Subject: Solar walking snail kit

Hello,

We sell science toys online and want a snail that a child of eight or older builds at home, and that then walks by itself in sunshine. It should look like a snail, shell and eyes included, and the child should be able to watch the works turning inside. We expect to sell 100,000 kits a year.

It has no battery. The supply is solar, 1 V nominal, so every contact is safe to touch. In direct sun it should walk at 50 mm/s or more on a smooth table. The sun is low in winter, so the child must be able to set the solar panel by hand anywhere from level to 50 degrees, and it must stay there.

Built, it should be no more than 90 mm long, 55 mm wide and 80 mm high, and weigh no more than 40 g. The kit ships in our letterbox carton, 228 x 195 x 39 mm outside, with no second box around it. Parcels get dropped and so do toys, and anything thin that snaps comes back to us as a return.

Children lean on things. Allow for 70 N pressing down on top of the shell, and 0.1 N m from fingers that keep turning the panel adjustment after it has reached its end. It will stand on hot windowsills, up to 60 °C. It must pass EN 71-1 for this age group, with no sharp points within reach.

Most of our returns on kits are "couldn't build it". So we want no tools, glue or soldering at home, and as few chances as possible to put a part in wrongly.

The packed kit should cost us no more than 4.50 euros. How and where it is made is up to you.

Regards,
Product manager, science toys

**Design reasoning**

**What the brief means in numbers**

- The top of the shell lies 24 mm behind the front axle, and the axles are 29.5 mm apart. A 70 N lean therefore puts 70 x 24/29.5 = 57 N on the rear axle, or 28.5 N on each rear leg.
- At the 40 g limit the snail weighs 0.39 N. The legs must lift that on every step with what a 1 V panel gives.
- The carton is 39 mm deep and a built snail is wider, so the kit ships as flat-lying pieces.

**Walking on very little torque**

1. *Rotating wheel-legs.* Cranked legs would add pivots, each with friction and a chance of wrong assembly. Each axle carries two three-spoke legs of 26 mm sweep.

2. *Curved feet on the spokes.* Bare spokes lift the body at a lever of 13 x sin 60° = 11.3 mm, which needs 0.39 N x 11.3 mm = 4.4 mN m. That is more than the stall torque in step 4. Feet that follow the sweep cut the lever to about 5.5 mm, and the need to 2.1 mN m. The axle then rises and falls by only 1.4 mm.

3. *Reduction of 119 to 1.* The motor is a coreless 6 x 12 mm type, taken at 6,000 rpm and 0.04 mN m when loaded.
   - Speed: 6,000/119 = 50 rpm. One turn covers about 80 mm, so the snail walks at about 67 mm/s.
   - Torque: 0.04 x 119 x 0.55 efficiency = 2.6 mN m, against 2.1 needed.
   - One 3.75 stage fewer leaves 0.7 mN m, and it stalls. One more gives 30 mm/s at most, even at the motor's no-load 10,000 rpm, which is too slow.

4. *Panel under the shell.* On top it would get all its 75 mA, but it would take the knocks and the lean. I assume that the clear shell passes 75 %, so 56 mA arrives. Less 10 mA idle current, at 1.07 mN m per ampere, the axles stall at 3.2 mN m.

**Fitting a gearbox into a snail**

5. *Train up the neck.* The belly is about 10 mm deep and the 30-tooth wheels are 16.1 mm across, so they stand in the neck on two 1.5 mm cross shafts. Body and shell are clear, so the gears show.

6. *Motor in a fin on the back, driving a crown gear.* The gears fill the neck, which leaves the fin for the motor. Laid across it, motor, shaft and pinion would take 16.8 mm, and the fin is 12 mm wide inside. Lying fore and aft, the motor needs a right-angle first stage of 8 to 30 teeth.

7. *One large gear for both axles.* It turns them the same way and keeps their phase. A 41-tooth gear in line with the axles would hang to about 1.8 mm above the ground, through the belly skin at about 5 mm. A 48-tooth gear has its centre above that line, 16.5 mm from each axle, and stands up into the fin.

**Surviving a child**

8. *Hardened axles and one-piece legs.* A leg's middle stands 10.8 mm outside the rear bearing: 28.5 N x 10.8 mm / 0.785 mm³ = 392 MPa in a 2 mm axle. Soft wire would bend, so the axles are 23MnB4 at 36 HRC. The gear shafts have no overhang and are plain C10C wire. Separate feet, held on the spokes by barbs, would yield slightly at 28.5 N and let go at about 40 N, so hub, spokes and feet are one moulding. With 28.5 N on a toe, the tread sees 28.5 N x 9 mm / 10 mm³ = 26 MPa where its hollow begins. I estimate 30 MPa inside the bend, against about 40 MPa at yield at room temperature.

9. *Shell on two pegs and a fork.* A 3 mm square peg on each side of the fin carries a shell half. If the pegs took the whole lean, each would see 35 N x 1.7 mm / 4.5 mm³ = 13 MPa. The lean falls 9 mm behind them, so the shell's rear boss lies in a fork on the fin, which takes 70 x 9.1/21.9 = 29 N and stops the shell from turning.

10. *Eyes on spring wire.* Moulded stalks would be the first thing to snap. These are 0.5 mm stainless spring wire. Each eye shuts over the upper loop, and two posts in the head shut in the lower ones, so no wire end is exposed.

**Aiming the panel**

11. *A knob in the shell's side.* The left cap's peg has two flats that turn the panel holder. Its tip runs in the slit post of the right cap, whose jaws are moulded 0.3 mm tight. Panel and holder, about 3 g at 10 mm, pull with 0.3 mN m. I estimate that the jaws hold 3 mN m.

12. *Stops.* The holder meets two joining bosses of the shell, at -2.7 and 59 degrees. At 0.1 N m the boss pushes with 5 N, and the peg sees about 10 MPa in torsion.

**Building it without tools, at the price**

13. *Press joints on crush ribs.* Screws need a driver and are lost in the post. Pins press into ribbed sockets with 0.2 mm of interference, and the ribs take up moulding scatter.

14. *Fewer ways to go wrong.* The two compound gears are alike. The axle's gear sits in its middle, so the axle goes in either way round. The left body half has funnels that gather shafts and axles as it closes. All four axle bosses stand level: rear ones 2 mm shorter would need a second hub length, and so four kinds of leg. There are two kinds, one for each hand, in teal and amber.

15. *Simple moulds.* The price rules out slides wherever the shape allows. Body, shell, caps, legs and eyes all pull in one direction. Only the panel holder needs a slide, for its cross bore.

**Making**

- Clear pieces: ABS in a transparent grade, injection moulded. Walls are about 1 mm with draft, and the larger bosses are cored.
- Gears: acetal, injection moulded in three-plate tools. Gates sit off the running faces, or in dimples where other teeth pass.
- Axles: cold headed with a collar and stepped ends, then knurled and hardened. The stepped ends let their knurls pass the gear and the bearings.
- Shafts: cut from wire and chamfered.
- Stalks: bent on a wire former.
- Tape pads: die cut from foam tape.
- Bought: solar panel 28 x 19 mm and the motor, already wired together.

**Leads**

Two 0.6 mm leads are pressed into 0.5 mm slots, in the holder and in the fin. The slack between them bows round the fin's corner. It allows the whole tilt but is too short to reach the large gear.

**Assembly**

1. Hook a stalk into the right body half. Set in the three shafts and the crown gear.
2. Pass the motor through the holder, press the leads into the holder's slots and tape the panel down.
3. Press on the pinion, seat the motor and press the leads into the fin's slot.
4. Add the first compound gear, then both axles with their gears pressed up to the collars.
5. Add the second compound gear, the wide gear and the large gear.
6. Turn the train by hand, then press on the left half with its stalk. Close the eyes.
7. Fit the left shell half and cap, push the holder onto the cap's peg, then fit the right shell half and cap.
8. Push the teal legs onto the front axle's right end and the rear axle's left end, and the amber legs onto the other two ends. Line up the spokes of each axle's two legs before pressing the second one home.

For service, the legs come off first, then the shell, then the left body half. Press joints lose grip each time they are opened, so a spare leg is better sent as a new piece.

**Check against the brief**

- Size: met, 81 x 48 x 69 mm against 90 x 55 x 80; the gait adds about 1 mm of height at most.
- Mass: met by estimate, about 35 g against 40.
- 50 mm/s in direct sun: to be tested; 67 mm/s calculated for full sun, but a low winter sun can leave it standing (see "Still open").
- Supply: met, 1 V and no battery.
- Tilt, level to 50 degrees: met, -2.7 to 59. Staying there: to be tested.
- 70 N on the shell: to be tested; calculated, the legs see about 30 MPa and the axles 392 MPa.
- 0.1 N m at the stops: to be tested; calculated, the peg sees 10 MPa and the holder 5 N x 13.6 mm / 4.1 mm³ = 17 MPa beside its motor hole, before the notch effect.
- 60 °C: to be tested, mainly for the grip of the press joints and the panel's jaws. The legs under a lean fall short: warm ABS loses about a third of its yield stress, which leaves some 27 MPa against 30 inside the bend, so the bend must be thicker.
- Drops and EN 71-1: to be tested.
- Carton: met for depth, as the deepest moulding is about 20 mm. The packing layout is to be tested.
- No glue or soldering: met; the only adhesive is on the tape.
- No tools: to be tested, as children must manage every press joint by hand. Any gear that proves too stiff must come pressed on.
- Few chances of wrong assembly: met in part; the legs come in two hands, and only their colour keeps a child from mixing them up. They also go onto the round axle ends at any angle, so only the child's eye sets an axle's two legs in step. Flats on the axle ends and in the hubs must do that; they aren't in the model yet.
- Works in view: met, as body and shell are clear.
- 4.50 euros: not costed; moulds, pieces, bought parts and packing must be priced at 100,000 kits a year. Screwless joints, moulds without slides (all but one), wire shafts and the shared compound gear serve it.

Still open:

- There is no clutch. Pushing the snail along while leaning on it with the full 70 N can bend the axle gears' teeth. Holding a front leg and turning a rear one with 0.1 N m puts 22 N on a tooth, an estimated 46 MPa. A clutch that slips before the teeth bend must be added.
- At 35 g it needs about two thirds of full sun to keep walking, and a low winter sun can give less. A larger panel must be worked out.

A trade-off I accept: a broken foot costs a whole leg.

**To do next**

All of these come before release:

1. Legs: thicken the bend, then load samples with 28.5 N on one toe, also at 60 °C.
2. Colours: watch children build.
3. Clutch, panel size, axle flats and cost: settle as above.

design.py (build123d, millimetres) builds the pieces and their assembly, and ends with product, the parts list, where each made piece names the folder of its shop programs. Its other words: bodies: what moves as one, the first standing still; joins: how the copies of a body hold; joints: a tree, each at 0 in the pose drawn; holds_by: the pair that keeps a setting, or hand, or load; stops: copies that meet at the end of a range; couples: gears, screws, belts and cables; rolls: how it runs on the floor; cables: drawn only; order: each copy with the way it comes from, and how far; show: about six seconds of the product at work; along: threaded on before the wire is fixed; wobbles: wheels off centre; in_place: wound, tied or threaded where it sits; yearly: how many are made in a year; spec: the ratings, loads, sizes and flows of such a product; drives: what moves each axis. Part 1 of 2:

FILE: design.py
"""Solar walking snail: a clear gearbox body on four wheel-legs, with a solar panel under its shell."""

import functools
import math
from bisect import bisect
from itertools import accumulate

from build123d import *


# Pieces are drawn lying on their side: X runs to the tail, Y up, and Z out of the snail's left flank.
LEFT, RIGHT = 1, -1


def polar(origin, distance, angle):
    return (origin[0] + distance * math.cos(math.radians(angle)), origin[1] + distance * math.sin(math.radians(angle)))


def bearing(a, b):
    return math.degrees(math.atan2(b[1] - a[1], b[0] - a[0]))


# ---------------------------------------------------------------- mouldings in general
WALL = 1.0
DRAFT = 1.0
BOSS_DRAFT = 0.6
SHUT_OFF_DRAFT = 3
CRUSH = 0.2  # a pin is this much thicker than the room between its socket's ribs, which it crushes
RIB_CREST, RIB_ROOT, RIB_HEIGHT = 0.1, 0.4, 0.35
SLIP = 0.1  # a fixed piece in its seat
PLAY = 0.2  # running clearance on the diameter
GEAR_PLAY = 0.15  # the same for a gear on its shaft
LEAD_IN = 0.3
SHAFT_FUNNEL, AXLE_FUNNEL = 0.5, 0.7  # in the left half: they gather the shafts and axles as the body closes
SQUARE_CORNER_R = 0.5
LAND = 2.9  # a seat that grips is parallel for this long; the rest of it has draft
FLOAT = 0.15  # between the ends of gears and bosses
END_ROOM = 0.4  # past the end of a shaft or peg, so that it never holds two halves apart

# ---------------------------------------------------------------- gear train
MODULE, PRESSURE_ANGLE, THINNING, DEDENDUM = 0.5, 20, 0.05, 1.4
PINION_TEETH, WHEEL_TEETH, LARGE_TEETH, AXLE_TEETH = 8, 30, 48, 18  # teeth of the large gear and axle gears
# the neck's stages are drawn close, with long teeth and all the backlash off the wheel: pushed apart in their play, their contact ratio is still 1.1
STAGE_CENTRES, PINION_SHIFT, PINION_TIP_D, WHEEL_TIP_D, WHEEL_THINNING = 9.65, 0.4, 5.35, 16.1, 0.12
AXLE_SHIFT = 0.2  # thickens the axle gears' teeth, and comes off the large gear's
CROWN_MODULE, CROWN_TEETH, MOTOR_TEETH = 0.4, 30, 8
MOTOR_PINION_SHIFT, MOTOR_PINION_TIP_D, MOTOR_PINION_LENGTH = 0.3, 4.0, 3.3
MOTOR_PINION_END, MOTOR_PINION_PLAY = 0.8, 0.04  # the closed end stops it on the shaft, and the close bore centres it
CROWN_RATIO, STAGE_RATIO = CROWN_TEETH / MOTOR_TEETH, WHEEL_TEETH / PINION_TEETH
REDUCTION = CROWN_RATIO * STAGE_RATIO**2 * AXLE_TEETH / PINION_TEETH  # 119 to 1; the wide and large gears are idlers

FRONT_AXLE, REAR_AXLE = (-22, 12.8), (7.5, 12.2)
AXLE_CENTRES = MODULE * (LARGE_TEETH + AXLE_TEETH) / 2
SHORT_SHAFT = polar(FRONT_AXLE, AXLE_CENTRES, bearing(FRONT_AXLE, REAR_AXLE) + math.degrees(math.acos(math.dist(FRONT_AXLE, REAR_AXLE) / 2 / AXLE_CENTRES)))
LOWER_SHAFT_ANGLE, UPPER_SHAFT_ANGLE = 175.5, 121  # each as seen from the shaft before it
LOWER_SHAFT = polar(SHORT_SHAFT, MODULE * ((LARGE_TEETH + WHEEL_TEETH) / 2 - AXLE_SHIFT), LOWER_SHAFT_ANGLE)
UPPER_SHAFT = polar(LOWER_SHAFT, STAGE_CENTRES, UPPER_SHAFT_ANGLE)

SHAFT_D, SHAFT_LENGTH = 1.5, 18
SHORT_SHAFT_D, SHORT_SHAFT_LENGTH, SHORT_SHAFT_Z = 2, 10, -4
SEAT_PLAY = 0.05  # the shafts stand in close, deep seats
AXLE_D, AXLE_LENGTH = 2, 42
AXLE_END_D, AXLE_END_LENGTH, AXLE_STEP = 1.8, 3.5, 0.2  # the ends are stepped down, so that their knurls pass the gear and the bearings
AXLE_COLLAR_D, AXLE_COLLAR_WIDTH = 2.8, 0.6  # the gear is pressed up to this collar
KNURL_RIDGES, KNURL_RISE, KNURL_PLAY = 10, 0.15, 0.05  # crests and bores over the plain size: only the crests bite, 0.1 on the diameter
SHAFT_CHAMFER = 0.2

# the stack across the body, from the right wall to the left
CROWN_Z, CROWN_D, CROWN_DISC, CROWN_LENGTH = -5.9, 13.4, 0.95, 6.2
CROWN_FLOAT = 0.05  # the mesh pushes the crown onto its boss, so that stack has its float at the other end
CROWN_ROOM = 0.5  # the wall is eased behind the crown's rim, where the neck meets the fin
CROWN_TOOTH_HEIGHT, CROWN_TOOTH_LENGTH = 0.8, 0.9
CROWN_TOOTH_INNER, CROWN_TOOTH_OUTER = (0.74, 0.31), (1.12, 0.2)  # thickness at root and tip
WHEEL_WIDTH, COMPOUND_LENGTH = 1.2, 5.4
FIRST_GEAR_Z = -3.5
SECOND_GEAR_Z = CROWN_Z + CROWN_LENGTH + FLOAT
WIDE_GEAR_Z, WIDE_GEAR_LENGTH = FIRST_GEAR_Z + COMPOUND_LENGTH + FLOAT, 3.3
LARGE_GEAR_Z, LARGE_GEAR_LENGTH = -1.5, 5.7
GEAR_HUB_D, GEAR_HUB_PROUD, GEAR_RIM = 4.2, 0.3, 1.3  # hubs and cored webs
GATE_DIMPLE_D, COMPOUND_GATE, AXLE_GEAR_GATE = 1.6, (3.6, 0.4), (2.6, 0.5)  # radius and depth: these gates are sunk, as they pass other gears' teeth
AXLE_GEAR_WIDTH = 2.8  # on the middle of its axle, between the lower shaft's wheels, so the axle may go in either way round
# where the knurls lie along an axle, and on what diameter
AXLE_KNURLS = [
    (2 * SHAFT_CHAMFER, AXLE_END_LENGTH - AXLE_STEP, AXLE_END_D),
    ((AXLE_LENGTH - AXLE_GEAR_WIDTH) / 2 + AXLE_STEP, (AXLE_LENGTH + AXLE_GEAR_WIDTH) / 2, AXLE_D),
    (AXLE_LENGTH - AXLE_END_LENGTH + AXLE_STEP, AXLE_LENGTH - 2 * SHAFT_CHAMFER, AXLE_END_D),
]

# ---------------------------------------------------------------- body
HEAD, HEAD_R, LEAN = (-39.7, 44.3), 10.5, 24


def on_neck(down, back):
    """A place so far down the neck from the head's centre, and so far behind the neck's axis."""
    return polar(polar(HEAD, down, LEAN - 90), back, LEAN)


# sections from head to tail: centre, direction from belly to back, half depth, half width, fullness (2 is an ellipse)
BODY_ROWS = [
    (*HEAD, LEAN, HEAD_R, HEAD_R, 2.0),
    (*on_neck(10, 0), LEAN, HEAD_R, HEAD_R, 2.3),
    (-31.7, 27.1, 27, 11.0, HEAD_R, 2.5),
    (-26.9, 19.2, 42, 11.0, 10.4, 2.6),
    (-19.0, 14.2, 62, 9.1, 10.0, 2.6),
    (-9.6, 11.5, 79, 6.4, 9.3, 2.6),
    (0, 10.5, 89, 5.2, 8.6, 2.6),
    (9, 11.0, 94, 5.3, 8.0, 2.6),
    (17, 12.1, 97, 5.2, 7.6, 2.5),
    (23.5, 13.0, 97, 4.9, 6.8, 2.3),
]
TAIL_TIP, FLANK_THICKER = 6, 1.1  # the flanks, which carry the bosses, are a tenth thicker than the rim
BODY_SECTIONS, SECTION_POINTS, DOME_END = 40, 12, 0.14

FIN_TOP, FIN_BACK, FIN_KNEE, FIN_HALF, FIN_EDGE_R, FIN_CORNER_R, FIN_SWEEP_R = 12.3, 27.5, 39, 7, 1.2, 1.8, 13
FIN_END = (16.5, 18.4)
FIN_ROOT = [(FIN_END[0], 11.2), (0, 10), (-18, 14), (-28, 22)]
GEAR_WINDOW_GAP, GEAR_WINDOW_ANGLES = 0.6, (-12, 100)

BOSS_D, AXLE_BOSS_D, AXLE_BOSS_ROOT = 4.2, 4.6, 6.4
FRONT_BEARING_END, REAR_BEARING_END = {LEFT: 5.9, RIGHT: 4.2}, 2.4  # the bearings reach in as far as the gears allow
HUB_FLANK = 10.5  # the faces that the hubs run against, level on both axles so that one hub length fits all
SHELL_PEG, SHELL_PEG_TOP, SHELL_PEG_CORE = 3, 10.1, (1.1, 7.8)
PIN_BOSS_D = 3.2  # the most that a solid boss may be
THIN_PIN_D, THICK_PIN_D = 1.4, 2.2
# joining pins: place, boss diameter, pin diameter, core diameter
BODY_PINS = [((-37.8, 40.6), 5.8, 3.4, 1.6), ((-29.8, 11.5), PIN_BOSS_D, THIN_PIN_D, 0), ((1.6, 7.7), PIN_BOSS_D, THIN_PIN_D, 0), ((20.5, 12.6), BOSS_D, THICK_PIN_D, 0)]
PIN_LENGTH = 3
CHEEK_RIB_R, CHEEK_RIB_ANGLES, CHEEK_RIB_Z = 9.1, (184, 238), 6.2  # the curved rib low in each cheek, about the lower shaft
HEAD_RIB, HEAD_RIB_Z = 0.9, 6.5  # the rib across the head, through its joining boss
FORK_D, FORK_HEIGHT, FORK_MOUTH, FORK_PLAY = 6.6, 5.5, (-25, 85), 0.05  # on the fin's back: the shell's rear boss lies in it and can't turn on the pegs
FORK_STEM, FORK_FOOT = 3, (13.4, 18.1)

MOTOR_D, MOTOR_LENGTH, MOTOR_SHAFT_D, MOTOR_SHAFT_OUT = 6, 12, 0.8, 4  # coreless motor 0612
MOTOR_Z, MOTOR_NOSE = -2.8, 9.7  # its axis across the body; its front face from the upper shaft
CRADLE_RIB, CRADLE_REACH, CRADLE_RIBS_AT = 1.0, 4.3, (2.5, 8.5)
LEAD_D, LEAD_PITCH, LEAD_SLOT = 0.6, 0.65, 2.2
PINCH_SLOT, PINCH_MOUTH = 0.5, 1.2  # slots in the fin and the holder are narrower than a lead, and grip it at both ends of its slack
LEAD_BEND, LEAD_LOOP = 3 * LEAD_D, FIN_HALF + 0.9  # the slack bows round the fin's right corner, too short to reach the large gear

# ---------------------------------------------------------------- stalks and eyes
WIRE_D, LOOP_R, EYE_LOOP_R = 0.5, 1.05, 1.6
STALK_PIN, STALK_POST_D = (-43.3, 44.4), 2.6
STALK_POST_END, STALK_PIN_END = 0.7, 0.05  # the two posts meet in the middle of the head and shut both loops in
STALK_Z = STALK_POST_END - WIRE_D / 2
STALK_ROOT = polar(STALK_PIN, LOOP_R, LEAN)
STALK_AXIS = 100  # from the pin to the eyes; the right stalk is the left one turned over about this line
STALK_SLOT, STALK_SLOT_WIDTH = (2.2, 6.8), 1.2
# the wire from its lower loop to its upper one: ("FEED", length), ("TURN", angle), ("BEND", angle, radius)
LOOP_ANGLE, WAVE_R = 295, 1
LOOP = [("BEND", LOOP_ANGLE / 2, LOOP_R)] * 2  # closed in two strokes
LEG = [("FEED", 1.2), ("TURN", 90), ("BEND", 72, WAVE_R), ("FEED", 7), ("TURN", 180), ("BEND", 121, WAVE_R), ("FEED", 1.3)]
WAVES = [("TURN", 148), ("BEND", 76, WAVE_R), *[("TURN", 50), ("BEND", 76, WAVE_R)] * 8]  # an open coil, bent here in short arcs
EYE_LOOP = [("TURN", 73), ("BEND", 67, WAVE_R), ("TURN", 180), *[("BEND", 140, EYE_LOOP_R)] * 2]
STALK_PATH = [*LOOP, *LEG, *WAVES, ("TURN", 128), ("BEND", 49, WAVE_R), ("FEED", 1), *EYE_LOOP]
EYE_D, EYE_SEAM, PUPIL_D, PUPIL_FLOOR = 6.3, 0.9, 2.5, 3.15  # the seam lies behind the ball's centre; the floor is measured from the seam
EYE_BED_D, EYE_THROAT = 2 * (EYE_LOOP_R + SLIP) + WIRE_D, 1  # for the stalk's loop and stem
EYE_PAD_HEIGHT = EYE_SEAM - (WIRE_D + SLIP) / 2  # a round pad enters the bed and backs the loop

# ---------------------------------------------------------------- shell, caps and panel
SHELL, SHELL_D, SHELL_BULGE, SHELL_FULLNESS = (2, 40.6), 54.5, 19, 2.5
CAP_AXIS = (0, 38.3)  # the shell winds in toward a point below its centre, as a snail's does
SEAT_D, SEAT_Z = 28.4, 15
SHELL_NOTCH_Z, SHELL_NOTCH_ANGLES = FIN_HALF + 0.3, (184, 306)
SHELL_RING_D, COLLAR_D, COLLAR_Z = 6, 10.5, 10.6
COLLAR_LUG, COLLAR_LUG_REACH, COLLAR_LUGS_AT = 0.9, 6.6, 165  # a pair of ribs on the left collar
FRONT_STOP, REAR_STOP, STOP_D = (-21, 42.2), (14.5, 23.7), 4.2  # these two joining bosses also end the panel's tilt
RIM_PINS_R, RIM_PINS_AT = 25.2, (11, 123)
SHELL_PINS = [(FRONT_STOP, STOP_D, THICK_PIN_D), (REAR_STOP, STOP_D, THICK_PIN_D), *[(polar(SHELL, RIM_PINS_R, a), PIN_BOSS_D, THIN_PIN_D) for a in RIM_PINS_AT]]
CAP_D, CAP_FACE_D, CAP_TOP, CAP_CROWN, CAP_BEVEL = 27.6, 22, 17.9, 0.3, 0.9
KNOB_LIFT = 0.5  # the left cap's skirt stays clear of its seat when pressed, as the peg's shoulder meets the post first
POST, POST_END = 5.6, 2
POST_SLIT, POST_SLIT_DEPTH, JAW_SQUEEZE = 2.0, 12.5, 0.3  # the jaws are drawn as moulded, closer than the journal
PEG_D, PEG_BORE, PEG_FLATS, JOURNAL_D = 4.4, 1.8, 3.7, 3.6  # flats and journal
HOLDER_LENGTH, HOLDER_WIDTH, HOLDER_THICK, HOLDER_ABOVE = 44, 21, 1.3, 7
PANEL_LENGTH, PANEL_WIDTH, PANEL_BOARD, PANEL_RESIN = 28, 19, 1.0, 1.0  # thickness
SLEEVE_D = 6.8
# the motor comes wired to the panel, so it goes through the holder; each lead is then drawn into a pinch slot of its own
MOTOR_HOLE_D, MOTOR_HOLE_X, PINCH_SLOT_END, PINCH_SLOTS_APART = MOTOR_D + 0.5, -7.2, -13.4, 1.8
TAPE_LENGTH, TAPE_WIDTH, TAPE_THICK, TAPE_APART, TAPE_CORNER_R = 20, 5, 1, 12.5, 0.5

# ---------------------------------------------------------------- wheel-legs
TRACK, LEG_WIDTH, SWEEP_D, LEGS = 48, 5.4, 26, 3
LEG_Z = TRACK / 2 - LEG_WIDTH
HUB_D, HUB_SLEEVE_D, HUB_FLOAT, SPOKE_THICK = 5.7, 4.4, 0.3, 3.3
FOOT_THICK, HEEL, TOE_ANGLE, FOOT_WALL, FOOT_EDGE_R, FOOT_BEVEL = 3.7, 7.2, 69, 0.9, 0.8, 0.35
FOOT_CROOK_R, FOOT_HOLLOW_FROM = 1.1, 18
SPOKE_CORE, SPOKE_CORE_FROM, SPOKE_CORE_TO = 1.5, 3.85, 10.05  # width and ends of the core that keeps a spoke's walls thin
FRONT_PHASE, REAR_PHASE = 268, 59  # both legs of an axle are in step


# ================================================================ features
def peg(at, d, tip, root, draft=BOSS_DRAFT, mode=Mode.ADD):
    """A round boss or core along Z: d across at its tip, thicker toward its root."""
    plane = Plane((*at, tip), x_dir=(1, 0, 0), z_dir=(0, 0, root - tip))
    length = abs(root - tip)
    if draft:
        add(Solid.make_cone(d / 2, d / 2 + length * math.tan(math.radians(draft)), length, plane), mode=mode)
    else:
        add(Solid.make_cylinder(d / 2, length, plane), mode=mode)


def pin(at, d, root, tip, lead=LEAD_IN):
    """A parallel pin along Z with a lead-in at its tip."""
    way = math.copysign(1, tip - root)
    peg(at, d, tip - way * lead, root, 0)
    peg(at, d - lead, tip, tip - way * lead, math.degrees(math.atan(0.5)))


def socket(at, d, mouth, floor, lead=LEAD_IN):
    """A parallel hole along Z with a lead-in at its mouth."""
    peg(at, d, floor, mouth, 0, Mode.SUBTRACT)
    peg(at, d, mouth + math.copysign(lead, floor - mouth), mouth, math.degrees(math.atan(0.5)), Mode.SUBTRACT)


def shaft_hole(at, d, mouth, floor, funnel):
    """A seat or bearing toward +Z: a funnel at its mouth, then draft, then parallel."""
    land = max(floor - LAND, mouth + funnel)
    peg(at, d, floor, land, 0, Mode.SUBTRACT)
    peg(at, d, land, mouth, DRAFT, Mode.SUBTRACT)
    peg(at, d, mouth + funnel, mouth, 45, Mode.SUBTRACT)


def rib():
    """The section of a crush rib, with its crest at the origin and its root toward +X."""
    with BuildSketch() as section:
        Polygon((0, RIB_CREST / 2), (0, -RIB_CREST / 2), (RIB_HEIGHT, -RIB_ROOT / 2), (RIB_HEIGHT, RIB_ROOT / 2), align=None)
    return section.sketch


def ribs(d, count=4, start=45):
    """Crush ribs, as moulded, round a pin of diameter d."""
    with BuildSketch() as section:
        with PolarLocations((d - CRUSH) / 2 - 0.02, count, start):
            add(rib())
        Circle((d - CRUSH) / 2, mode=Mode.SUBTRACT)
    return section.sketch


def ribbed_socket(at, d, mouth, floor, count=4, play=PLAY):
    """A hole along Z that clears a pin of diameter d and grips it by crush ribs, which the lead-in ramps."""
    with BuildSketch(Plane.XY.offset(mouth)) as section:
        with Locations(at):
            Circle((d + play) / 2)
            add(ribs(d, count), mode=Mode.SUBTRACT)
    extrude(section.sketch, amount=floor - mouth, mode=Mode.SUBTRACT)
    peg(at, d - CRUSH - 0.1, mouth + math.copysign(0.5, floor - mouth), mouth, 35, Mode.SUBTRACT)


def square_socket(at, width, mouth, floor):
    """A square hole along Z that clears a post of this width and grips it by a crush rib on each flat."""
    with BuildSketch(Plane.XY.offset(mouth)) as section:
        with Locations(at):
            RectangleRounded(width + PLAY, width + PLAY, SQUARE_CORNER_R)
            add(ribs(width, start=0), mode=Mode.SUBTRACT)
    extrude(section.sketch, amount=floor - mouth, mode=Mode.SUBTRACT)


def sector(centre, radius, angles, height):
    """The room of a notch that opens toward the parting."""
    with BuildPart() as notch:
        with BuildSketch(Plane.XY.offset(-0.5)):
            with BuildLine():
                arc = CenterArc(centre, radius, angles[0], angles[1] - angles[0])
                Polyline(arc @ 1, centre, arc @ 0)
            make_face()
        extrude(amount=height + 0.5, taper=SHUT_OFF_DRAFT)
    return notch.part


# ================================================================ body halves
def body_rows(inset):
    """Sections at even steps from the crown of the head to the tip of the tail, inset from the skin."""
    rows = [(x, y, angle, depth - inset, width - FLANK_THICKER * inset, n) for x, y, angle, depth, width, n in BODY_ROWS]

    def dome(row, length, way):
        x, y, angle, depth, width, n = row
        turns = [k / 8 * math.acos(DOME_END) for k in range(1, 9)]
        return [(*polar((x, y), length * math.sin(t), angle + 90 * way), angle, depth * math.cos(t), width * math.cos(t), n) for t in turns]

    rows = dome(rows[0], HEAD_R - inset, 1)[::-1] + rows + dome(rows[-1], TAIL_TIP - inset, -1)
    steps = [math.hypot(math.dist(a[:2], b[:2]), b[4] - a[4]) for a, b in zip(rows, rows[1:])]
    rates = [[(v - u) / h for u, v in zip(a, b)] for a, b, h in zip(rows, rows[1:], steps)]
    slopes = [rates[0], *([(p * k + q * h) / (h + k) for p, q in zip(a, b)] for a, b, h, k in zip(rates, rates[1:], steps, steps[1:])), rates[-1]]
    run, even = [0, *accumulate(steps)], []
    for i in range(BODY_SECTIONS):
        s = run[-1] * i / (BODY_SECTIONS - 1)
        k = min(bisect(run, s), len(steps)) - 1
        t, h = (s - run[k]) / steps[k], steps[k]
        even.append([(1 + 2 * t) * (1 - t) ** 2 * a + t * (1 - t) ** 2 * h * p + t * t * (3 - 2 * t) * b + t * t * (t - 1) * h * q
                     for a, b, p, q in zip(rows[k], rows[k + 1], slopes[k], slopes[k + 1])])
    return even


def body_section(x, y, angle, depth, width, n, base):
    """One arch from belly to back, which leans in from the parting by the draft."""
    across = Vector(*polar((0, 0), 1, angle))
    high = width - base
    lean = math.tan(math.radians(DRAFT)) * high
    turns = [k * math.pi / 400 for k in range(401)]
    rise = [abs(math.sin(t)) ** (2 / n) if 0 < k < 400 else 0 for k, t in enumerate(turns)]
    fine = [Vector(x, y, base + high * r) + across * ((depth - lean * r) * math.copysign(abs(math.cos(t)) ** (2 / n), math.cos(t))) for t, r in zip(turns, rise)]
    run = [0, *accumulate((b - a).length for a, b in zip(fine, fine[1:]))]
    spots = [(bisect(run, s := run[-1] * k / SECTION_POINTS) - 1, s) for k in range(1, SECTION_POINTS)]
    points = [fine[0], *(fine[i] + (fine[i + 1] - fine[i]) * ((s - run[i]) / (run[i + 1] - run[i])) for i, s in spots), fine[-1]]
    ways = [(Vector(0, 0, way * high) - across * lean).normalized() * (run[-1] / SECTION_POINTS) for way in (1, -1)]
    arch = Edge.make_spline(points, ways, parameters=list(range(SECTION_POINTS + 1)), scale=False)
    return Face(Wire([arch, Edge.make_line(points[-1], points[0])]))


@functools.cache
def body_form(inset=0.0):
    """Head, neck, belly, tail and the fin on the back as one solid half; with an inset, the room inside it."""
    base = -0.4 if inset else 0
    with BuildPart() as form:
        loft([body_section(*row, base) for row in body_rows(inset)])
        with BuildPart() as fin:
            with BuildSketch(Plane.XY.offset(base * 2)) as outline:
                Polygon(*FIN_ROOT[::-1], FIN_END, on_neck(FIN_KNEE, FIN_BACK), on_neck(FIN_TOP, FIN_BACK), on_neck(FIN_TOP, 0), align=None)
                corners = outline.vertices().sort_by_distance((*on_neck(FIN_KNEE, FIN_BACK), 0))
                fillet(corners[0], FIN_SWEEP_R)
                for corner in corners[1:]:
                    fillet(outline.vertices().sort_by_distance((corner.X, corner.Y, 0))[0], FIN_CORNER_R)
                if inset:
                    offset(amount=-inset)
            extrude(amount=FIN_HALF - inset - base * 2, dir=(0, 0, 1), taper=DRAFT)
            if not inset:
                fillet(fin.faces().sort_by(Axis.Z)[-1].edges(), FIN_EDGE_R)
    return form.part


def gear_window(side):
    """Where the large gear stands out through the back of the fin."""
    reach = LARGE_GEAR_Z + LARGE_GEAR_LENGTH if side == LEFT else -LARGE_GEAR_Z
    return sector(SHORT_SHAFT, MODULE * (LARGE_TEETH / 2 + 1 - AXLE_SHIFT) + GEAR_WINDOW_GAP + 0.2, GEAR_WINDOW_ANGLES, reach + GEAR_WINDOW_GAP)


def motor_plane(along):
    """Across the motor's axis, so far behind its front face; the right half is drawn mirrored, with Z upward."""
    return Plane((*polar(UPPER_SHAFT, MOTOR_NOSE + along, LEAN), 0), x_dir=(*polar((0, 0), 1, LEAN + 90), 0), z_dir=(*polar((0, 0), 1, LEAN), 0))


def u_slot(along, length, width, centre):
    """A round-bottomed slot on the motor's axis, open toward the parting."""
    with BuildPart() as slot:
        with BuildSketch(motor_plane(along)):
            with Locations((0, centre - width)):
                SlotCenterToCenter(2 * width, width, rotation=90)
        extrude(amount=length)
    return slot.part


def lead_notch():
    """The leads leave the back of the fin here, pressed one after the other into a pinch slot."""
    first, floor = -MOTOR_Z - LEAD_PITCH, -MOTOR_Z + LEAD_PITCH
    flank = [(PINCH_MOUTH / 2 + 0.1, -0.5), (PINCH_MOUTH / 2, first - 0.8), (PINCH_SLOT / 2, first), (PINCH_SLOT / 2, floor)]
    with BuildPart() as notch:
        with BuildSketch(motor_plane(MOTOR_LENGTH + CRADLE_RIB + 1)):
            Polygon(*flank, *[(-x, z) for x, z in flank[::-1]], align=None)
        extrude(amount=3)
    return notch.part


def shell_fork(side):
    """Stands on the fin's back round the shell's rear boss, and is open where the panel holder comes to lie on that boss."""
    with BuildPart() as fork:
        with BuildSketch():
            with Locations(REAR_STOP):
                Circle(FORK_D / 2)
            with Locations(FORK_FOOT):
                Rectangle(FORK_STEM, REAR_STOP[1] - FORK_FOOT[1], align=(Align.CENTER, Align.MIN))
        extrude(amount=FORK_HEIGHT, taper=DRAFT)
        seat = (STOP_D if side == RIGHT else PIN_BOSS_D) + FORK_PLAY
        peg(REAR_STOP, seat, 0, FORK_HEIGHT, mode=Mode.SUBTRACT)
        peg(REAR_STOP, seat, FORK_HEIGHT - 2 * LEAD_IN, FORK_HEIGHT, 30, Mode.SUBTRACT)
        with BuildSketch():
            Polygon(REAR_STOP, *[polar(REAR_STOP, 2 * FORK_D, angle) for angle in FORK_MOUTH], align=None)
        extrude(amount=FORK_HEIGHT, taper=-DRAFT, mode=Mode.SUBTRACT)
    return fork.part


def body_half(side):
    """Either half, drawn with its open side down."""
    into_wall = HEAD_R + 1
    if side == LEFT:
        upper_end, lower_end = SECOND_GEAR_Z + COMPOUND_LENGTH + FLOAT, WIDE_GEAR_Z + WIDE_GEAR_LENGTH + FLOAT
        short_end, short_floor = LARGE_GEAR_Z + LARGE_GEAR_LENGTH + FLOAT, SHORT_SHAFT_Z + SHORT_SHAFT_LENGTH + END_ROOM
        shaft_floor = SHAFT_LENGTH / 2 + END_ROOM
    else:
        upper_end, lower_end = CROWN_FLOAT - CROWN_Z, FLOAT - FIRST_GEAR_Z
        short_end, short_floor = FLOAT - LARGE_GEAR_Z, -SHORT_SHAFT_Z
        shaft_floor = SHAFT_LENGTH / 2
    seats = [(UPPER_SHAFT, SHAFT_D, upper_end, shaft_floor), (LOWER_SHAFT, SHAFT_D, lower_end, shaft_floor), (SHORT_SHAFT, SHORT_SHAFT_D, short_end, short_floor)]
    bearings = [(FRONT_AXLE, FRONT_BEARING_END[side], HUB_FLANK), (REAR_AXLE, REAR_BEARING_END, HUB_FLANK)]

    with BuildPart() as inside:
        # bosses for the shafts, the axles, the joining pins and the stalk
        for at, d, end, floor in seats:
            peg(at, BOSS_D, end, into_wall, DRAFT)
        for at, end, flank in bearings:
            peg(at, AXLE_BOSS_D - 0.3, end, into_wall, DRAFT)
        for at, boss_d, pin_d, core_d in BODY_PINS:
            boss_d = boss_d if side == RIGHT or core_d else PIN_BOSS_D
            peg(at, boss_d, 0, into_wall, DRAFT if boss_d > PIN_BOSS_D else BOSS_DRAFT)
        peg(STALK_PIN, STALK_POST_D, STALK_POST_END, into_wall)
        with BuildSketch(Plane.XY.offset(HEAD_RIB_Z)):
            with Locations(BODY_PINS[0][0]):
                Rectangle(2 * into_wall, HEAD_RIB, rotation=LEAN)
        extrude(amount=into_wall - HEAD_RIB_Z, taper=-BOSS_DRAFT)
        with BuildSketch(Plane.XY.offset(CHEEK_RIB_Z)):
            with BuildLine(Plane.XY, mode=Mode.PRIVATE) as crescent:
                CenterArc(LOWER_SHAFT, CHEEK_RIB_R, CHEEK_RIB_ANGLES[0], CHEEK_RIB_ANGLES[1] - CHEEK_RIB_ANGLES[0])
            SlotArc(crescent.edges()[0], 0.9 * WALL)
        extrude(amount=into_wall - CHEEK_RIB_Z, dir=(0, 0, 1))
        # the motor's cradle, with a stop rib at each end of the can in the right half
        stops = (-CRADLE_RIB / 2 - FLOAT, MOTOR_LENGTH + CRADLE_RIB / 2 + FLOAT) if side == RIGHT else ()
        with BuildSketch():
            for along in (*CRADLE_RIBS_AT, *stops):
                with Locations(polar(UPPER_SHAFT, MOTOR_NOSE + along, LEAN)):
                    Rectangle(CRADLE_RIB, 2 * CRADLE_REACH, rotation=LEAN)
        extrude(amount=FIN_HALF, taper=-BOSS_DRAFT)
        add(u_slot(1, MOTOR_LENGTH - 2, MOTOR_D + SLIP, side * MOTOR_Z), mode=Mode.SUBTRACT)
        if side == RIGHT:
            add(u_slot(-2, MOTOR_LENGTH + 4, LEAD_SLOT, -MOTOR_Z), mode=Mode.SUBTRACT)
            # crush ribs down both sides of the cradle keep the can from turning
            with BuildSketch(Plane.XY.offset(2 * LEAD_IN)):
                with Locations(*[Location(polar(UPPER_SHAFT, MOTOR_NOSE + along, LEAN), LEAN) for along in CRADLE_RIBS_AT]):
                    add(ribs(MOTOR_D, 2, 90))
            extrude(amount=MOTOR_D / 2 - MOTOR_Z - 2 * LEAD_IN)
        add(body_form(WALL / 2), mode=Mode.INTERSECT)

    with BuildPart() as half:
        add(body_form())
        add(shell_fork(side))
        add(body_form(WALL), mode=Mode.SUBTRACT)
        add(gear_window(side), mode=Mode.SUBTRACT)
        if side == RIGHT:
            peg(UPPER_SHAFT, CROWN_D + CROWN_ROOM, CROWN_ROOM - CROWN_Z, -CROWN_ROOM - CROWN_Z, 45, Mode.SUBTRACT)
        add(inside.part)
        # axle bearings
        for at, end, flank in bearings:
            peg(at, AXLE_BOSS_D, flank, AXLE_BOSS_ROOT)
            shaft_hole(at, AXLE_D + PLAY, end, flank, AXLE_FUNNEL if side == LEFT else LEAD_IN)
        # the square, hollow peg that carries the shell
        with BuildSketch(Plane.XY.offset(SHELL_PEG_TOP)):
            with Locations(SHORT_SHAFT):
                RectangleRounded(SHELL_PEG, SHELL_PEG, SQUARE_CORNER_R)
        extrude(amount=FIN_HALF - 0.2 - SHELL_PEG_TOP)
        chamfer(half.faces().sort_by_distance((*SHORT_SHAFT, SHELL_PEG_TOP))[0].edges(), SHAFT_CHAMFER)
        peg(SHORT_SHAFT, SHELL_PEG_CORE[0], SHELL_PEG_CORE[1], SHELL_PEG_TOP, mode=Mode.SUBTRACT)
        # blind seats, which shut the shafts in
        for at, d, end, floor in seats:
            shaft_hole(at, d + SEAT_PLAY, end, floor, SHAFT_FUNNEL if side == LEFT else SHAFT_CHAMFER)
        # joining pins on the left half, sockets in the right
        for at, boss_d, pin_d, core_d in BODY_PINS:
            if side == LEFT:
                pin(at, pin_d, 0, -PIN_LENGTH)
            else:
                ribbed_socket(at, pin_d, 0, PIN_LENGTH + END_ROOM)
            if core_d:
                peg(at, core_d, HEAD_R - WALL - 0.1, -PIN_LENGTH, mode=Mode.SUBTRACT)
            elif side == RIGHT and pin_d == THICK_PIN_D:
                peg(at, pin_d - 0.4, 2 * PIN_LENGTH, PIN_LENGTH, mode=Mode.SUBTRACT)
        # the pin for the stalk's loop, which bites into its four corners, and the slot that the stalk leaves by
        land = STALK_PIN_END + 0.2
        for to, taper in ((STALK_POST_END, 0), (STALK_PIN_END, 30)):
            with BuildSketch(Plane.XY.offset(land)):
                with Locations(STALK_PIN):
                    RegularPolygon(LOOP_R + (CRUSH - WIRE_D) / 2, 4, rotation=LEAN)
            extrude(amount=to - land, taper=taper)
        with BuildSketch(Plane.XY.offset(2)):
            with Locations(polar(STALK_ROOT, sum(STALK_SLOT) / 2, LEAN + 90)):
                SlotOverall(STALK_SLOT[1] - STALK_SLOT[0], STALK_SLOT_WIDTH, rotation=LEAN + 90)
        extrude(amount=HEAD_R, mode=Mode.SUBTRACT)
        if side == RIGHT:
            add(lead_notch(), mode=Mode.SUBTRACT)
    return half.part


@functools.cache
def make_body_left():
    return body_half(LEFT)


@functools.cache
def make_body_right():
    return mirror(body_half(RIGHT), Plane.XY)


# ================================================================ shell halves
def shell_ring(turn, inset):
    """Centre, radius and height of the shell's section at one place on its profile."""
    big, power = SHELL_D / 2, 2 / SHELL_FULLNESS
    z = SHELL_BULGE * math.sin(turn) ** power
    r = big * math.cos(turn) ** power
    out = Vector((r / big) ** (SHELL_FULLNESS - 1) / big, (z / SHELL_BULGE) ** (SHELL_FULLNESS - 1) / SHELL_BULGE).normalized()
    r -= z * math.tan(math.radians(DRAFT))
    wound = (big - r) / (big - SEAT_D / 2)
    centre = [a + (b - a) * wound for a, b in zip(SHELL, CAP_AXIS)]
    return centre, r - inset * out.X, z - inset * out.Y


@functools.cache
def shell_form(inset=0.0):
    """One solid half of the shell with the sunk seat for its cap; with an inset, the room inside it."""
    last = math.acos((0.85 * SEAT_D / SHELL_D) ** (SHELL_FULLNESS / 2))
    with BuildPart() as form:
        for k in range(9):
            centre, r, z = shell_ring(last * (k / 8) ** 1.2, inset)
            with BuildSketch(Plane.XY.offset(-0.3 if inset and k == 0 else z)):
                with Locations(Location((*centre, 0), 70)):
                    Circle(r)
        loft()
        peg(CAP_AXIS, SEAT_D + 2 * inset, SEAT_Z - inset, SHELL_BULGE, DRAFT, Mode.SUBTRACT)
    return form.part


def shell_notch():
    """Where the body's fin comes in through the rim."""
    return sector(SHELL, SHELL_D / 2 + 2, SHELL_NOTCH_ANGLES, SHELL_NOTCH_Z)


def shell_half(side):
    """Either half, drawn with its open side down."""
    floor = SEAT_Z - WALL
    with BuildPart() as inside:
        for at, boss_d, pin_d in SHELL_PINS:
            peg(at, boss_d if side == RIGHT else min(boss_d, PIN_BOSS_D), 0, SHELL_BULGE)
            if side == RIGHT and boss_d == STOP_D:
                peg(at, pin_d - 0.6, SHELL_BULGE, 0, mode=Mode.SUBTRACT)
        # the ring that sits on the body's peg
        peg(SHORT_SHAFT, SHELL_RING_D, SHELL_NOTCH_Z, SHELL_BULGE)
        peg(SHORT_SHAFT, SHELL_PEG - 0.6, SHELL_BULGE, SHELL_NOTCH_Z, mode=Mode.SUBTRACT)
        add(shell_form(WALL / 2), mode=Mode.INTERSECT)

    with BuildPart() as half:
        add(shell_form())
        add(shell_form(WALL), mode=Mode.SUBTRACT)
        add(shell_notch(), mode=Mode.SUBTRACT)
        add(inside.part)
        square_socket(SHORT_SHAFT, SHELL_PEG, SHELL_NOTCH_Z, SHELL_PEG_TOP + END_ROOM)
        peg(SHORT_SHAFT, SHELL_PEG - CRUSH - 0.1, SHELL_NOTCH_Z + 0.5, SHELL_NOTCH_Z, 40, Mode.SUBTRACT)
        for at, boss_d, pin_d in SHELL_PINS:
            if side == LEFT:
                pin(at, pin_d, 0, -PIN_LENGTH)
            else:
                ribbed_socket(at, pin_d, 0, PIN_LENGTH + END_ROOM)
        # the collar round the cap's peg or post
        peg(CAP_AXIS, COLLAR_D, COLLAR_Z, floor)
        if side == LEFT:
            with BuildSketch(Plane.XY.offset(COLLAR_Z + LEAD_IN)):
                with Locations(CAP_AXIS):
                    SlotOverall(2 * COLLAR_LUG_REACH, COLLAR_LUG, rotation=COLLAR_LUGS_AT)
            extrude(amount=floor - COLLAR_Z - LEAD_IN, taper=-BOSS_DRAFT)
            with BuildSketch(Plane.XY.offset(COLLAR_Z)):
                with Locations(CAP_AXIS):
                    Circle(COLLAR_D / 2 - 0.9)
                    Circle(SLEEVE_D / 2 - 0.1, mode=Mode.SUBTRACT)
            extrude(amount=floor - COLLAR_Z, taper=DRAFT, mode=Mode.SUBTRACT)
            peg(CAP_AXIS, PEG_D + PLAY + 0.12, COLLAR_Z, SEAT_Z, mode=Mode.SUBTRACT)
        else:
            square_socket(CAP_AXIS, POST, SEAT_Z, SEAT_Z - LAND)
            with BuildSketch(Plane.XY.offset(SEAT_Z - LAND)):
                with Locations(CAP_AXIS):
                    RectangleRounded(POST + PLAY, POST + PLAY, SQUARE_CORNER_R)
            extrude(amount=COLLAR_Z - SEAT_Z + LAND, taper=-SHUT_OFF_DRAFT, mode=Mode.SUBTRACT)
    return half.part


@functools.cache
def make_shell_left():
    return shell_half(LEFT)


@functools.cache
def make_shell_right():
    return mirror(shell_half(RIGHT), Plane.XY)


# ================================================================ caps, panel holder and panel
def cap_dish(skirt):
    """The shallow dish that both caps share; its edge is at Z = skirt."""
    rim, face, lean = CAP_D / 2, CAP_FACE_D / 2, math.tan(math.radians(2 * DRAFT))
    shoulder = CAP_TOP - CAP_BEVEL
    with BuildPart() as dish:
        with BuildSketch(Plane.YZ) as profile:
            with BuildLine():
                step = CAP_TOP - CAP_CROWN
                crown = TangentArc((0, CAP_TOP + CAP_CROWN), (face - CAP_CROWN, step), tangent=(1, 0))
                roof = TangentArc((0, CAP_TOP + CAP_CROWN - WALL), (face - CAP_CROWN, step - WALL), tangent=(1, 0))
                Polyline(crown @ 1, (face, CAP_TOP), (face + 0.8, CAP_TOP), (rim - lean * (shoulder - skirt), shoulder), (rim, skirt), (rim - WALL, skirt),
                         (rim - WALL - 0.1, shoulder - 0.8), roof @ 1)
                Line(roof @ 0, crown @ 0)
            make_face()
            fillet(profile.vertices().sort_by_distance((rim, shoulder, 0))[0], 0.8)
        revolve(axis=Axis.Z)
    return dish.part


@functools.cache
def make_cap_left():
    """The knob that tilts the panel: two flats on its peg drive the holder, and the tip turns stiffly in the other cap's post."""
    shoulder, root = POST_END + FLOAT, CAP_TOP - CAP_CROWN
    with BuildPart() as cap:
        add(cap_dish(SEAT_Z + KNOB_LIFT))
        peg((0, 0), PEG_D, shoulder + LAND, root)
        pin((0, 0), PEG_D, shoulder + LAND, shoulder)
        with PolarLocations(0, 2):
            with Locations(Location((0, PEG_FLATS / 2, shoulder), (-BOSS_DRAFT, 0, 0))):
                Box(PEG_D + 1, PEG_D, COLLAR_Z - shoulder, align=(Align.CENTER, Align.MIN, Align.MIN), mode=Mode.SUBTRACT)
        peg((0, 0), JOURNAL_D, shoulder - LEAD_IN, shoulder, 0)
        pin((0, 0), JOURNAL_D, shoulder - LEAD_IN, shoulder - LAND - LEAD_IN)
        peg((0, 0), PEG_BORE - 0.35, CAP_TOP - WALL, shoulder - LAND - LEAD_IN, mode=Mode.SUBTRACT)
    return cap.part


@functools.cache
def make_cap_right():
    """Its square post is pressed through the shell; the post's slit end springs onto the other cap's peg and keeps the panel's tilt."""
    end = -POST_END
    with BuildPart() as cap:
        add(cap_dish(SEAT_Z))
        for start, to, taper in ((SEAT_Z - LAND, SEAT_Z, 0), (SEAT_Z, CAP_TOP - CAP_CROWN, -DRAFT), (SEAT_Z - LAND, end, BOSS_DRAFT)):
            with BuildSketch(Plane.XY.offset(start)):
                RectangleRounded(POST, POST, SQUARE_CORNER_R)
            extrude(amount=to - start, taper=taper)
        socket((0, 0), JOURNAL_D - JAW_SQUEEZE, end, end + LAND + LEAD_IN + END_ROOM)
        with BuildSketch(Plane.XY.offset(end + POST_SLIT_DEPTH)):
            Rectangle(POST + 1, POST_SLIT)
        extrude(amount=-POST_SLIT_DEPTH, taper=-DRAFT, mode=Mode.SUBTRACT)
        peg((0, 0), JOURNAL_D - 0.8, CAP_TOP - WALL, end, mode=Mode.SUBTRACT)
    return cap.part


def holder_sleeve_cores():
    """The bore for the cap's peg, with two flats all along and crush ribs at its far end, and the hollow above it; all along Y."""
    inner, outer = POST_END + FLOAT, HOLDER_WIDTH / 2 + 1
    with BuildPart() as cores:
        for start, to, taper in ((inner, inner + LAND, 0), (inner + LAND, outer, -BOSS_DRAFT)):
            with BuildSketch(Plane.XZ.offset(start)):
                Circle((PEG_D + PLAY) / 2)
                Rectangle(2 * PEG_D, PEG_FLATS + PLAY, mode=Mode.INTERSECT)
                if not taper:
                    add(ribs(PEG_D), mode=Mode.SUBTRACT)
            extrude(amount=to - start, taper=taper)
        floor = PEG_D / 2 + WALL + 0.1
        with BuildSketch(Plane.XZ.offset(outer)):
            with Locations((0, floor)):
                RectangleRounded(SLEEVE_D - 2 * WALL, HOLDER_ABOVE - floor - 0.05, 0.6, align=(Align.CENTER, Align.MIN))
        extrude(amount=inner + WALL + 0.1 - outer, taper=DRAFT)
    return cores.part


@functools.cache
def make_panel_holder():
    """Drawn as it sits, with the caps' axis along Y."""
    near, far = -HOLDER_WIDTH / 2 + 0.1, -POST_END - FLOAT
    lean = HOLDER_ABOVE * math.tan(math.radians(DRAFT))
    with BuildPart() as holder:
        with BuildSketch(Plane.XZ.offset(-far)):
            with BuildLine():
                under = ThreePointArc((-SLEEVE_D / 2, 0.1), (0, 0.1 - SLEEVE_D / 2 + 0.05), (SLEEVE_D / 2, 0.1))
                Polyline(under @ 1, (SLEEVE_D / 2 + lean, HOLDER_ABOVE), (-SLEEVE_D / 2 - lean, HOLDER_ABOVE), under @ 0)
            make_face()
        extrude(amount=far - near, dir=(0, -1, 0))
        split(bisect_by=Plane((0, far, HOLDER_ABOVE), z_dir=(0, -1, math.tan(math.radians(BOSS_DRAFT)))))
        with BuildSketch(Plane.XY.offset(HOLDER_ABOVE)):
            SlotOverall(HOLDER_LENGTH, HOLDER_WIDTH)
        extrude(amount=HOLDER_THICK, taper=DRAFT)
        fillet(holder.faces().sort_by(Axis.Z)[-1].edges(), 0.4)
        add(holder_sleeve_cores(), mode=Mode.SUBTRACT)
        mouth = MOTOR_HOLE_X - MOTOR_HOLE_D / 2
        with BuildSketch(Plane.XY.offset(HOLDER_ABOVE)):
            with Locations((MOTOR_HOLE_X, 0)):
                Circle(MOTOR_HOLE_D / 2)
            with GridLocations(0, PINCH_SLOTS_APART, 1, 2):
                flank = [(mouth + 0.6, PINCH_MOUTH / 2), (mouth - 0.6, PINCH_SLOT / 2), (PINCH_SLOT_END, PINCH_SLOT / 2)]
                Polygon(*flank, *[(x, -y) for x, y in flank[::-1]], align=None)
        extrude(amount=HOLDER_THICK, mode=Mode.SUBTRACT)
    return holder.part


@functools.cache
def make_tape_pad():
    with BuildPart() as pad:
        with BuildSketch():
            RectangleRounded(TAPE_LENGTH, TAPE_WIDTH, TAPE_CORNER_R)
        extrude(amount=TAPE_THICK)
    return pad.part


@functools.cache
def make_solar_panel():
    with BuildPart() as panel:
        with BuildSketch():
            RectangleRounded(PANEL_LENGTH, PANEL_WIDTH, 0.8)
        extrude(amount=PANEL_BOARD + PANEL_RESIN)
        fillet(panel.faces().sort_by(Axis.Z)[-1].edges(), 0.7)
        # solder pads on the back, over the holder's hole
        with Locations(*[(MOTOR_HOLE_X, side * PINCH_SLOTS_APART / 2, 0) for side in (LEFT, RIGHT)]):
            Box(2, 1.2, 0.2, align=(Align.CENTER, Align.CENTER, Align.MAX))
    return panel.part


# ================================================================ motor, gears and shafts
@functools.cache
def make_motor_can():
    """Its front face is on Z = 0, and the shaft points to -Z."""
    with BuildPart() as can:
        Cylinder(MOTOR_D / 2, MOTOR_LENGTH, align=(Align.CENTER, Align.CENTER, Align.MIN))
        chamfer(can.edges().filter_by(GeomType.CIRCLE), 0.2)
        peg((0, 0), MOTOR_SHAFT_D + 0.04, MOTOR_LENGTH - 1, 0, 0, Mode.SUBTRACT)
    return can.part


@functools.cache
def make_motor_shaft():
    with BuildPart() as shaft:
        pin((0, 0), MOTOR_SHAFT_D, MOTOR_LENGTH - 1.1, -MOTOR_SHAFT_OUT, 0.1)
    return shaft.part


def spur_outline(teeth, module=MODULE, shift=0.0, tip_d=None, thinning=THINNING):
    """Involute teeth, each flank an arc through three of its points; the first tooth is on +X."""
    pressure = math.radians(PRESSURE_ANGLE)
    pitch = module * teeth / 2
    base, root = pitch * math.cos(pressure), pitch - module * (DEDENDUM - shift)
    tip = tip_d / 2 if tip_d else pitch + module * (1 + shift)
    thickness = module * (math.pi / 2 + 2 * shift * math.tan(pressure)) - thinning

    def half_angle(r):
        roll = math.acos(min(base / r, 1))
        return math.degrees(thickness / (2 * pitch) + math.tan(pressure) - pressure - math.tan(roll) + roll)

    start = max(base, root)
    radii = [start + (tip - start) * f for f in (0, 0.45, 1)]
    with BuildLine() as tooth:
        for flank in (-1, 1):
            points = [polar((0, 0), r, flank * half_angle(r)) for r in radii]
            ThreePointArc(*points)
            if root < start:
                Line(polar((0, 0), root, flank * half_angle(start)), points[0])
        CenterArc((0, 0), tip, -half_angle(tip), 2 * half_angle(tip))
        CenterArc((0, 0), root, half_angle(start), 360 / teeth - 2 * half_angle(start))
    return Face(Wire([edge.rotate(Axis.Z, 360 * k / teeth) for k in range(teeth) for edge in tooth.edges()]))


@functools.cache
def pinion_outline():
    return spur_outline(PINION_TEETH, shift=PINION_SHIFT, tip_d=PINION_TIP_D, thinning=0)


@functools.cache
def wheel_outline():
    return spur_outline(WHEEL_TEETH, tip_d=WHEEL_TIP_D, thinning=WHEEL_THINNING)


def gear_bore(d, length):
    """A bore along Z from 0, with a lead-in at each end."""
    socket((0, 0), d, 0, length, 0.15)
    socket((0, 0), d, length, length - 0.3, 0.15)


def gate_dimple(radius, depth):
    """Sinks a gate, and the pip that it leaves, into the face on Z = 0."""
    peg((radius, 0), GATE_DIMPLE_D, depth, 0, DRAFT, Mode.SUBTRACT)


def gear_pocket(teeth, face, floor):
    """Cores a wheel out between its hub and its rim."""
    with BuildPart() as pocket:
        with BuildSketch(Plane.XY.offset(face)):
            Circle(MODULE * (teeth / 2 - DEDENDUM) - GEAR_RIM)
            Circle(GEAR_HUB_D / 2, mode=Mode.SUBTRACT)
        extrude(amount=floor - face, taper=DRAFT)
    return pocket.part


@functools.cache
def make_motor_pinion():
    """Its closed end is on Z = 0."""
    with BuildPart() as pinion:
        extrude(spur_outline(MOTOR_TEETH, CROWN_MODULE, MOTOR_PINION_SHIFT, MOTOR_PINION_TIP_D), amount=MOTOR_PINION_LENGTH, dir=(0, 0, 1))
        ribbed_socket((0, 0), MOTOR_SHAFT_D, MOTOR_PINION_LENGTH, MOTOR_PINION_END, 3, MOTOR_PINION_PLAY)
    return pinion.part


@functools.cache
def make_crown_gear():
    """Face teeth for the motor's pinion, and a pinion of its own."""
    with BuildPart() as tooth:
        for radius, (root, tip) in ((CROWN_D / 2 - CROWN_TOOTH_LENGTH, CROWN_TOOTH_INNER), (CROWN_D / 2 - 0.05, CROWN_TOOTH_OUTER)):
            with BuildSketch(Plane.YZ.offset(radius)):
                Polygon((-root / 2, CROWN_DISC), (root / 2, CROWN_DISC), (tip / 2, CROWN_DISC + CROWN_TOOTH_HEIGHT), (-tip / 2, CROWN_DISC + CROWN_TOOTH_HEIGHT), align=None)
        loft(ruled=True)
    with BuildPart() as gear:
        peg((0, 0), CROWN_D, CROWN_DISC, 0, 0)
        with PolarLocations(0, CROWN_TEETH):
            add(tooth.part)
        extrude(pinion_outline(), amount=CROWN_LENGTH, dir=(0, 0, 1))
        gear_bore(SHAFT_D + GEAR_PLAY, CROWN_LENGTH)
    return gear.part


@functools.cache
def make_compound_gear():
    with BuildPart() as gear:
        extrude(wheel_outline(), amount=WHEEL_WIDTH, dir=(0, 0, 1))
        extrude(pinion_outline(), amount=COMPOUND_LENGTH, dir=(0, 0, 1))
        gear_bore(SHAFT_D + GEAR_PLAY, COMPOUND_LENGTH)
        gate_dimple(*COMPOUND_GATE)
    return gear.part


@functools.cache
def make_wide_gear():
    """Wide enough for the second pinion and the large gear; its flat face is outward."""
    with BuildPart() as gear:
        extrude(Pos(0, 0, GEAR_HUB_PROUD) * wheel_outline(), amount=WIDE_GEAR_LENGTH - GEAR_HUB_PROUD, dir=(0, 0, 1))
        add(gear_pocket(WHEEL_TEETH, GEAR_HUB_PROUD, WIDE_GEAR_LENGTH - WALL), mode=Mode.SUBTRACT)
        peg((0, 0), GEAR_HUB_D - 1, 0, GEAR_HUB_PROUD, 0)
        gear_bore(SHAFT_D + GEAR_PLAY, WIDE_GEAR_LENGTH)
    return gear.part

@functools.cache
def make_large_gear():
    near, far = GEAR_HUB_PROUD, LARGE_GEAR_LENGTH - GEAR_HUB_PROUD
    with BuildPart() as gear:
        extrude(Pos(0, 0, near) * spur_outline(LARGE_TEETH, shift=-AXLE_SHIFT), amount=far - near, dir=(0, 0, 1))
        add(gear_pocket(LARGE_TEETH, near, (near + far - WALL) / 2), mode=Mode.SUBTRACT)
        add(gear_pocket(LARGE_TEETH, far, (near + far + WALL) / 2), mode=Mode.SUBTRACT)
        peg((0, 0), GEAR_HUB_D, 0, LARGE_GEAR_LENGTH, 0)
        gear_bore(SHORT_SHAFT_D + GEAR_PLAY, LARGE_GEAR_LENGTH)
    return gear.part


@functools.cache
def make_axle_gear():
    with BuildPart() as gear:
        extrude(spur_outline(AXLE_TEETH, shift=AXLE_SHIFT), amount=AXLE_GEAR_WIDTH, dir=(0, 0, 1))
        gear_bore(AXLE_D + KNURL_PLAY, AXLE_GEAR_WIDTH)
        gate_dimple(*AXLE_GEAR_GATE)
    return gear.part


def round_shaft(d, length):
    with BuildPart() as shaft:
        Cylinder(d / 2, length, align=(Align.CENTER, Align.CENTER, Align.MIN))
        chamfer(shaft.edges().filter_by(GeomType.CIRCLE), SHAFT_CHAMFER)
    return shaft.part


@functools.cache
def make_medium_shaft():
    return round_shaft(SHAFT_D, SHAFT_LENGTH)


@functools.cache
def make_short_shaft():
    return round_shaft(SHORT_SHAFT_D, SHORT_SHAFT_LENGTH)


def axle_profile():
    """Radius and height of the axle before it is knurled, from the right end to the left."""
    end, shank, seat = AXLE_END_D / 2, AXLE_D / 2, (AXLE_LENGTH - AXLE_GEAR_WIDTH) / 2
    tip = [(0, 0), (end - SHAFT_CHAMFER, 0), (end, SHAFT_CHAMFER), (end, AXLE_END_LENGTH), (shank, AXLE_END_LENGTH + AXLE_STEP)]
    collar = [(shank, seat - AXLE_COLLAR_WIDTH - AXLE_STEP), (AXLE_COLLAR_D / 2, seat - AXLE_COLLAR_WIDTH), (AXLE_COLLAR_D / 2, seat), (shank, seat)]
    return [*tip, *collar, *[(r, AXLE_LENGTH - z) for r, z in tip[::-1]]]


@functools.cache
def make_axle():
    with BuildPart() as axle:
        with BuildSketch(Plane.XZ):
            Polygon(*axle_profile(), align=None)
        revolve(axis=Axis.Z)
        for start, end, d in AXLE_KNURLS:
            with BuildSketch(Plane.XY.offset(start)):
                with PolarLocations((d - KNURL_RISE) / 2, KNURL_RIDGES, 90 / KNURL_RIDGES):
                    Polygon((0, -KNURL_RISE), (1.2 * KNURL_RISE, 0), (0, KNURL_RISE), align=None)
                Circle((d + KNURL_RISE) / 2, mode=Mode.INTERSECT)
            extrude(amount=end - start)
    return axle.part


# ================================================================ wheel-legs
def foot_outline():
    """A heel on +X that bends into a tread about the axle and ends in a round toe."""
    tread, half = SWEEP_D / 2, FOOT_THICK / 2
    toe = polar((0, 0), tread - half, TOE_ANGLE)
    with BuildSketch() as outline:
        with BuildLine():
            inner, outer = polar((0, 0), tread - FOOT_THICK, TOE_ANGLE), polar((0, 0), tread, TOE_ANGLE)
            crook, knuckle = [(math.sqrt(r * r - half * half), y) for r, y in ((tread - FOOT_THICK, half), (tread, -half))]
            Polyline(crook, (HEEL, half), (HEEL, -half), knuckle)
            RadiusArc(knuckle, outer, -tread)
            ThreePointArc(outer, polar(toe, half, TOE_ANGLE + 90), inner)
            RadiusArc(inner, crook, tread - FOOT_THICK)
        make_face()
        fillet(outline.vertices().sort_by_distance((*knuckle, 0))[0], FOOT_THICK - 0.2)
        fillet(outline.vertices().sort_by_distance((*crook, 0))[0], FOOT_CROOK_R)
    return outline.sketch


def curled_foot():
    """Curls anticlockwise seen from outside; hollow from its inner face, Z = 0."""
    with BuildPart() as foot:
        extrude(Pos(0, 0, FOOT_BEVEL) * foot_outline(), amount=LEG_WIDTH - FOOT_BEVEL, dir=(0, 0, 1), taper=BOSS_DRAFT)
        fillet([e for e in foot.faces().sort_by(Axis.Z)[-1].edges() if e.length > FOOT_THICK or abs(e.center().Y) > 0.5], FOOT_EDGE_R)
        extrude(foot.faces().sort_by(Axis.Z)[0], amount=FOOT_BEVEL, taper=30)
        with BuildSketch():
            with BuildLine(mode=Mode.PRIVATE) as channel:
                CenterArc((0, 0), (SWEEP_D - FOOT_THICK) / 2, FOOT_HOLLOW_FROM, TOE_ANGLE - FOOT_HOLLOW_FROM)
            SlotArc(channel.edges()[0], FOOT_THICK - 2 * FOOT_WALL)
        extrude(amount=LEG_WIDTH - WALL, dir=(0, 0, 1), taper=DRAFT, mode=Mode.SUBTRACT)
    return foot.part


def wheel_leg(foot):
    """Hub, spokes and feet in one; the sleeve reaches in to the body's flank, and the axle's end stops on the bore's floor."""
    end, floor = HUB_FLANK + HUB_FLOAT - LEG_Z, AXLE_LENGTH / 2 - LEG_Z
    step = floor - AXLE_END_LENGTH + AXLE_STEP

    with BuildPart() as part:
        # the spokes start where the feet are widest, so that the mould parts on one plane
        with BuildSketch(Plane.XY.offset(FOOT_BEVEL)):
            with PolarLocations(0, LEGS):
                Rectangle(HEEL + 1, SPOKE_THICK, align=(Align.MIN, Align.CENTER))
        extrude(amount=LEG_WIDTH - 0.4 - FOOT_BEVEL, taper=BOSS_DRAFT)
        peg((0, 0), HUB_D - 0.1, LEG_WIDTH, FOOT_BEVEL)
        fillet(part.faces().sort_by(Axis.Z)[-1].edges(), 0.3)
        with PolarLocations(0, LEGS):
            add(foot)
        with BuildSketch():
            with PolarLocations((SPOKE_CORE_FROM + SPOKE_CORE_TO) / 2, LEGS):
                SlotOverall(SPOKE_CORE_TO - SPOKE_CORE_FROM, SPOKE_CORE)
        extrude(amount=LEG_WIDTH - 0.4 - WALL, taper=DRAFT, mode=Mode.SUBTRACT)
        peg((0, 0), HUB_SLEEVE_D - 0.1, end, FOOT_BEVEL)
        peg((0, 0), AXLE_END_D + KNURL_PLAY, floor, step, 0, Mode.SUBTRACT)
        peg((0, 0), AXLE_END_D + KNURL_PLAY, step + AXLE_STEP, step, math.degrees(math.atan(0.5)), Mode.SUBTRACT)
        peg((0, 0), AXLE_D + KNURL_PLAY, step, end, mode=Mode.SUBTRACT)
        peg((0, 0), AXLE_D, end + 0.6, end, 30, Mode.SUBTRACT)
    return part.part


@functools.cache
def make_leg_a():
    return wheel_leg(curled_foot())


@functools.cache
def make_leg_b():
    return wheel_leg(mirror(curled_foot(), Plane.XZ))


# ================================================================ stalks and eyes
STALK_START = LEAN - LOOP_ANGLE


def stalk_line():
    """The wire's centre line from the pin in the head, and the centre of its upper loop."""
    place = Vector(*polar((0, 0), LOOP_R, STALK_START))
    heading, toward = [Vector(*polar((0, 0), 1, STALK_START + a)) for a in (90, 180)]
    edges = []
    for word, amount, *radius in STALK_PATH:
        if word == "TURN":
            toward = toward.rotate(Axis((0, 0, 0), heading), amount)
        elif word == "FEED":
            edges.append(Edge.make_line(place, place + heading * amount))
            place += heading * amount
        else:
            centre, spin = place + toward * radius[0], Axis((0, 0, 0), heading.cross(toward))
            mid, end = [centre + (place - centre).rotate(spin, amount * f) for f in (0.5, 1)]
            edges.append(Edge.make_three_point_arc(place, mid, end))
            place, heading, toward = end, heading.rotate(spin, amount), toward.rotate(spin, amount)
    return Wire(edges), centre


@functools.cache
def make_stalk():
    line = stalk_line()[0]
    with BuildPart() as stalk:
        with BuildSketch(Plane(line @ 0, z_dir=line % 0)):
            Circle(WIRE_D / 2)
        sweep(path=line)
    return stalk.part


def eye_ball(keep):
    """The ball's front or back part; the seam is on Z = 0, and X runs up the stalk."""
    with BuildPart() as part:
        with Locations((0, 0, EYE_SEAM)):
            Sphere(EYE_D / 2, rotation=(0, 0, 45))
        split(bisect_by=Plane.XY, keep=keep)
    return part.part
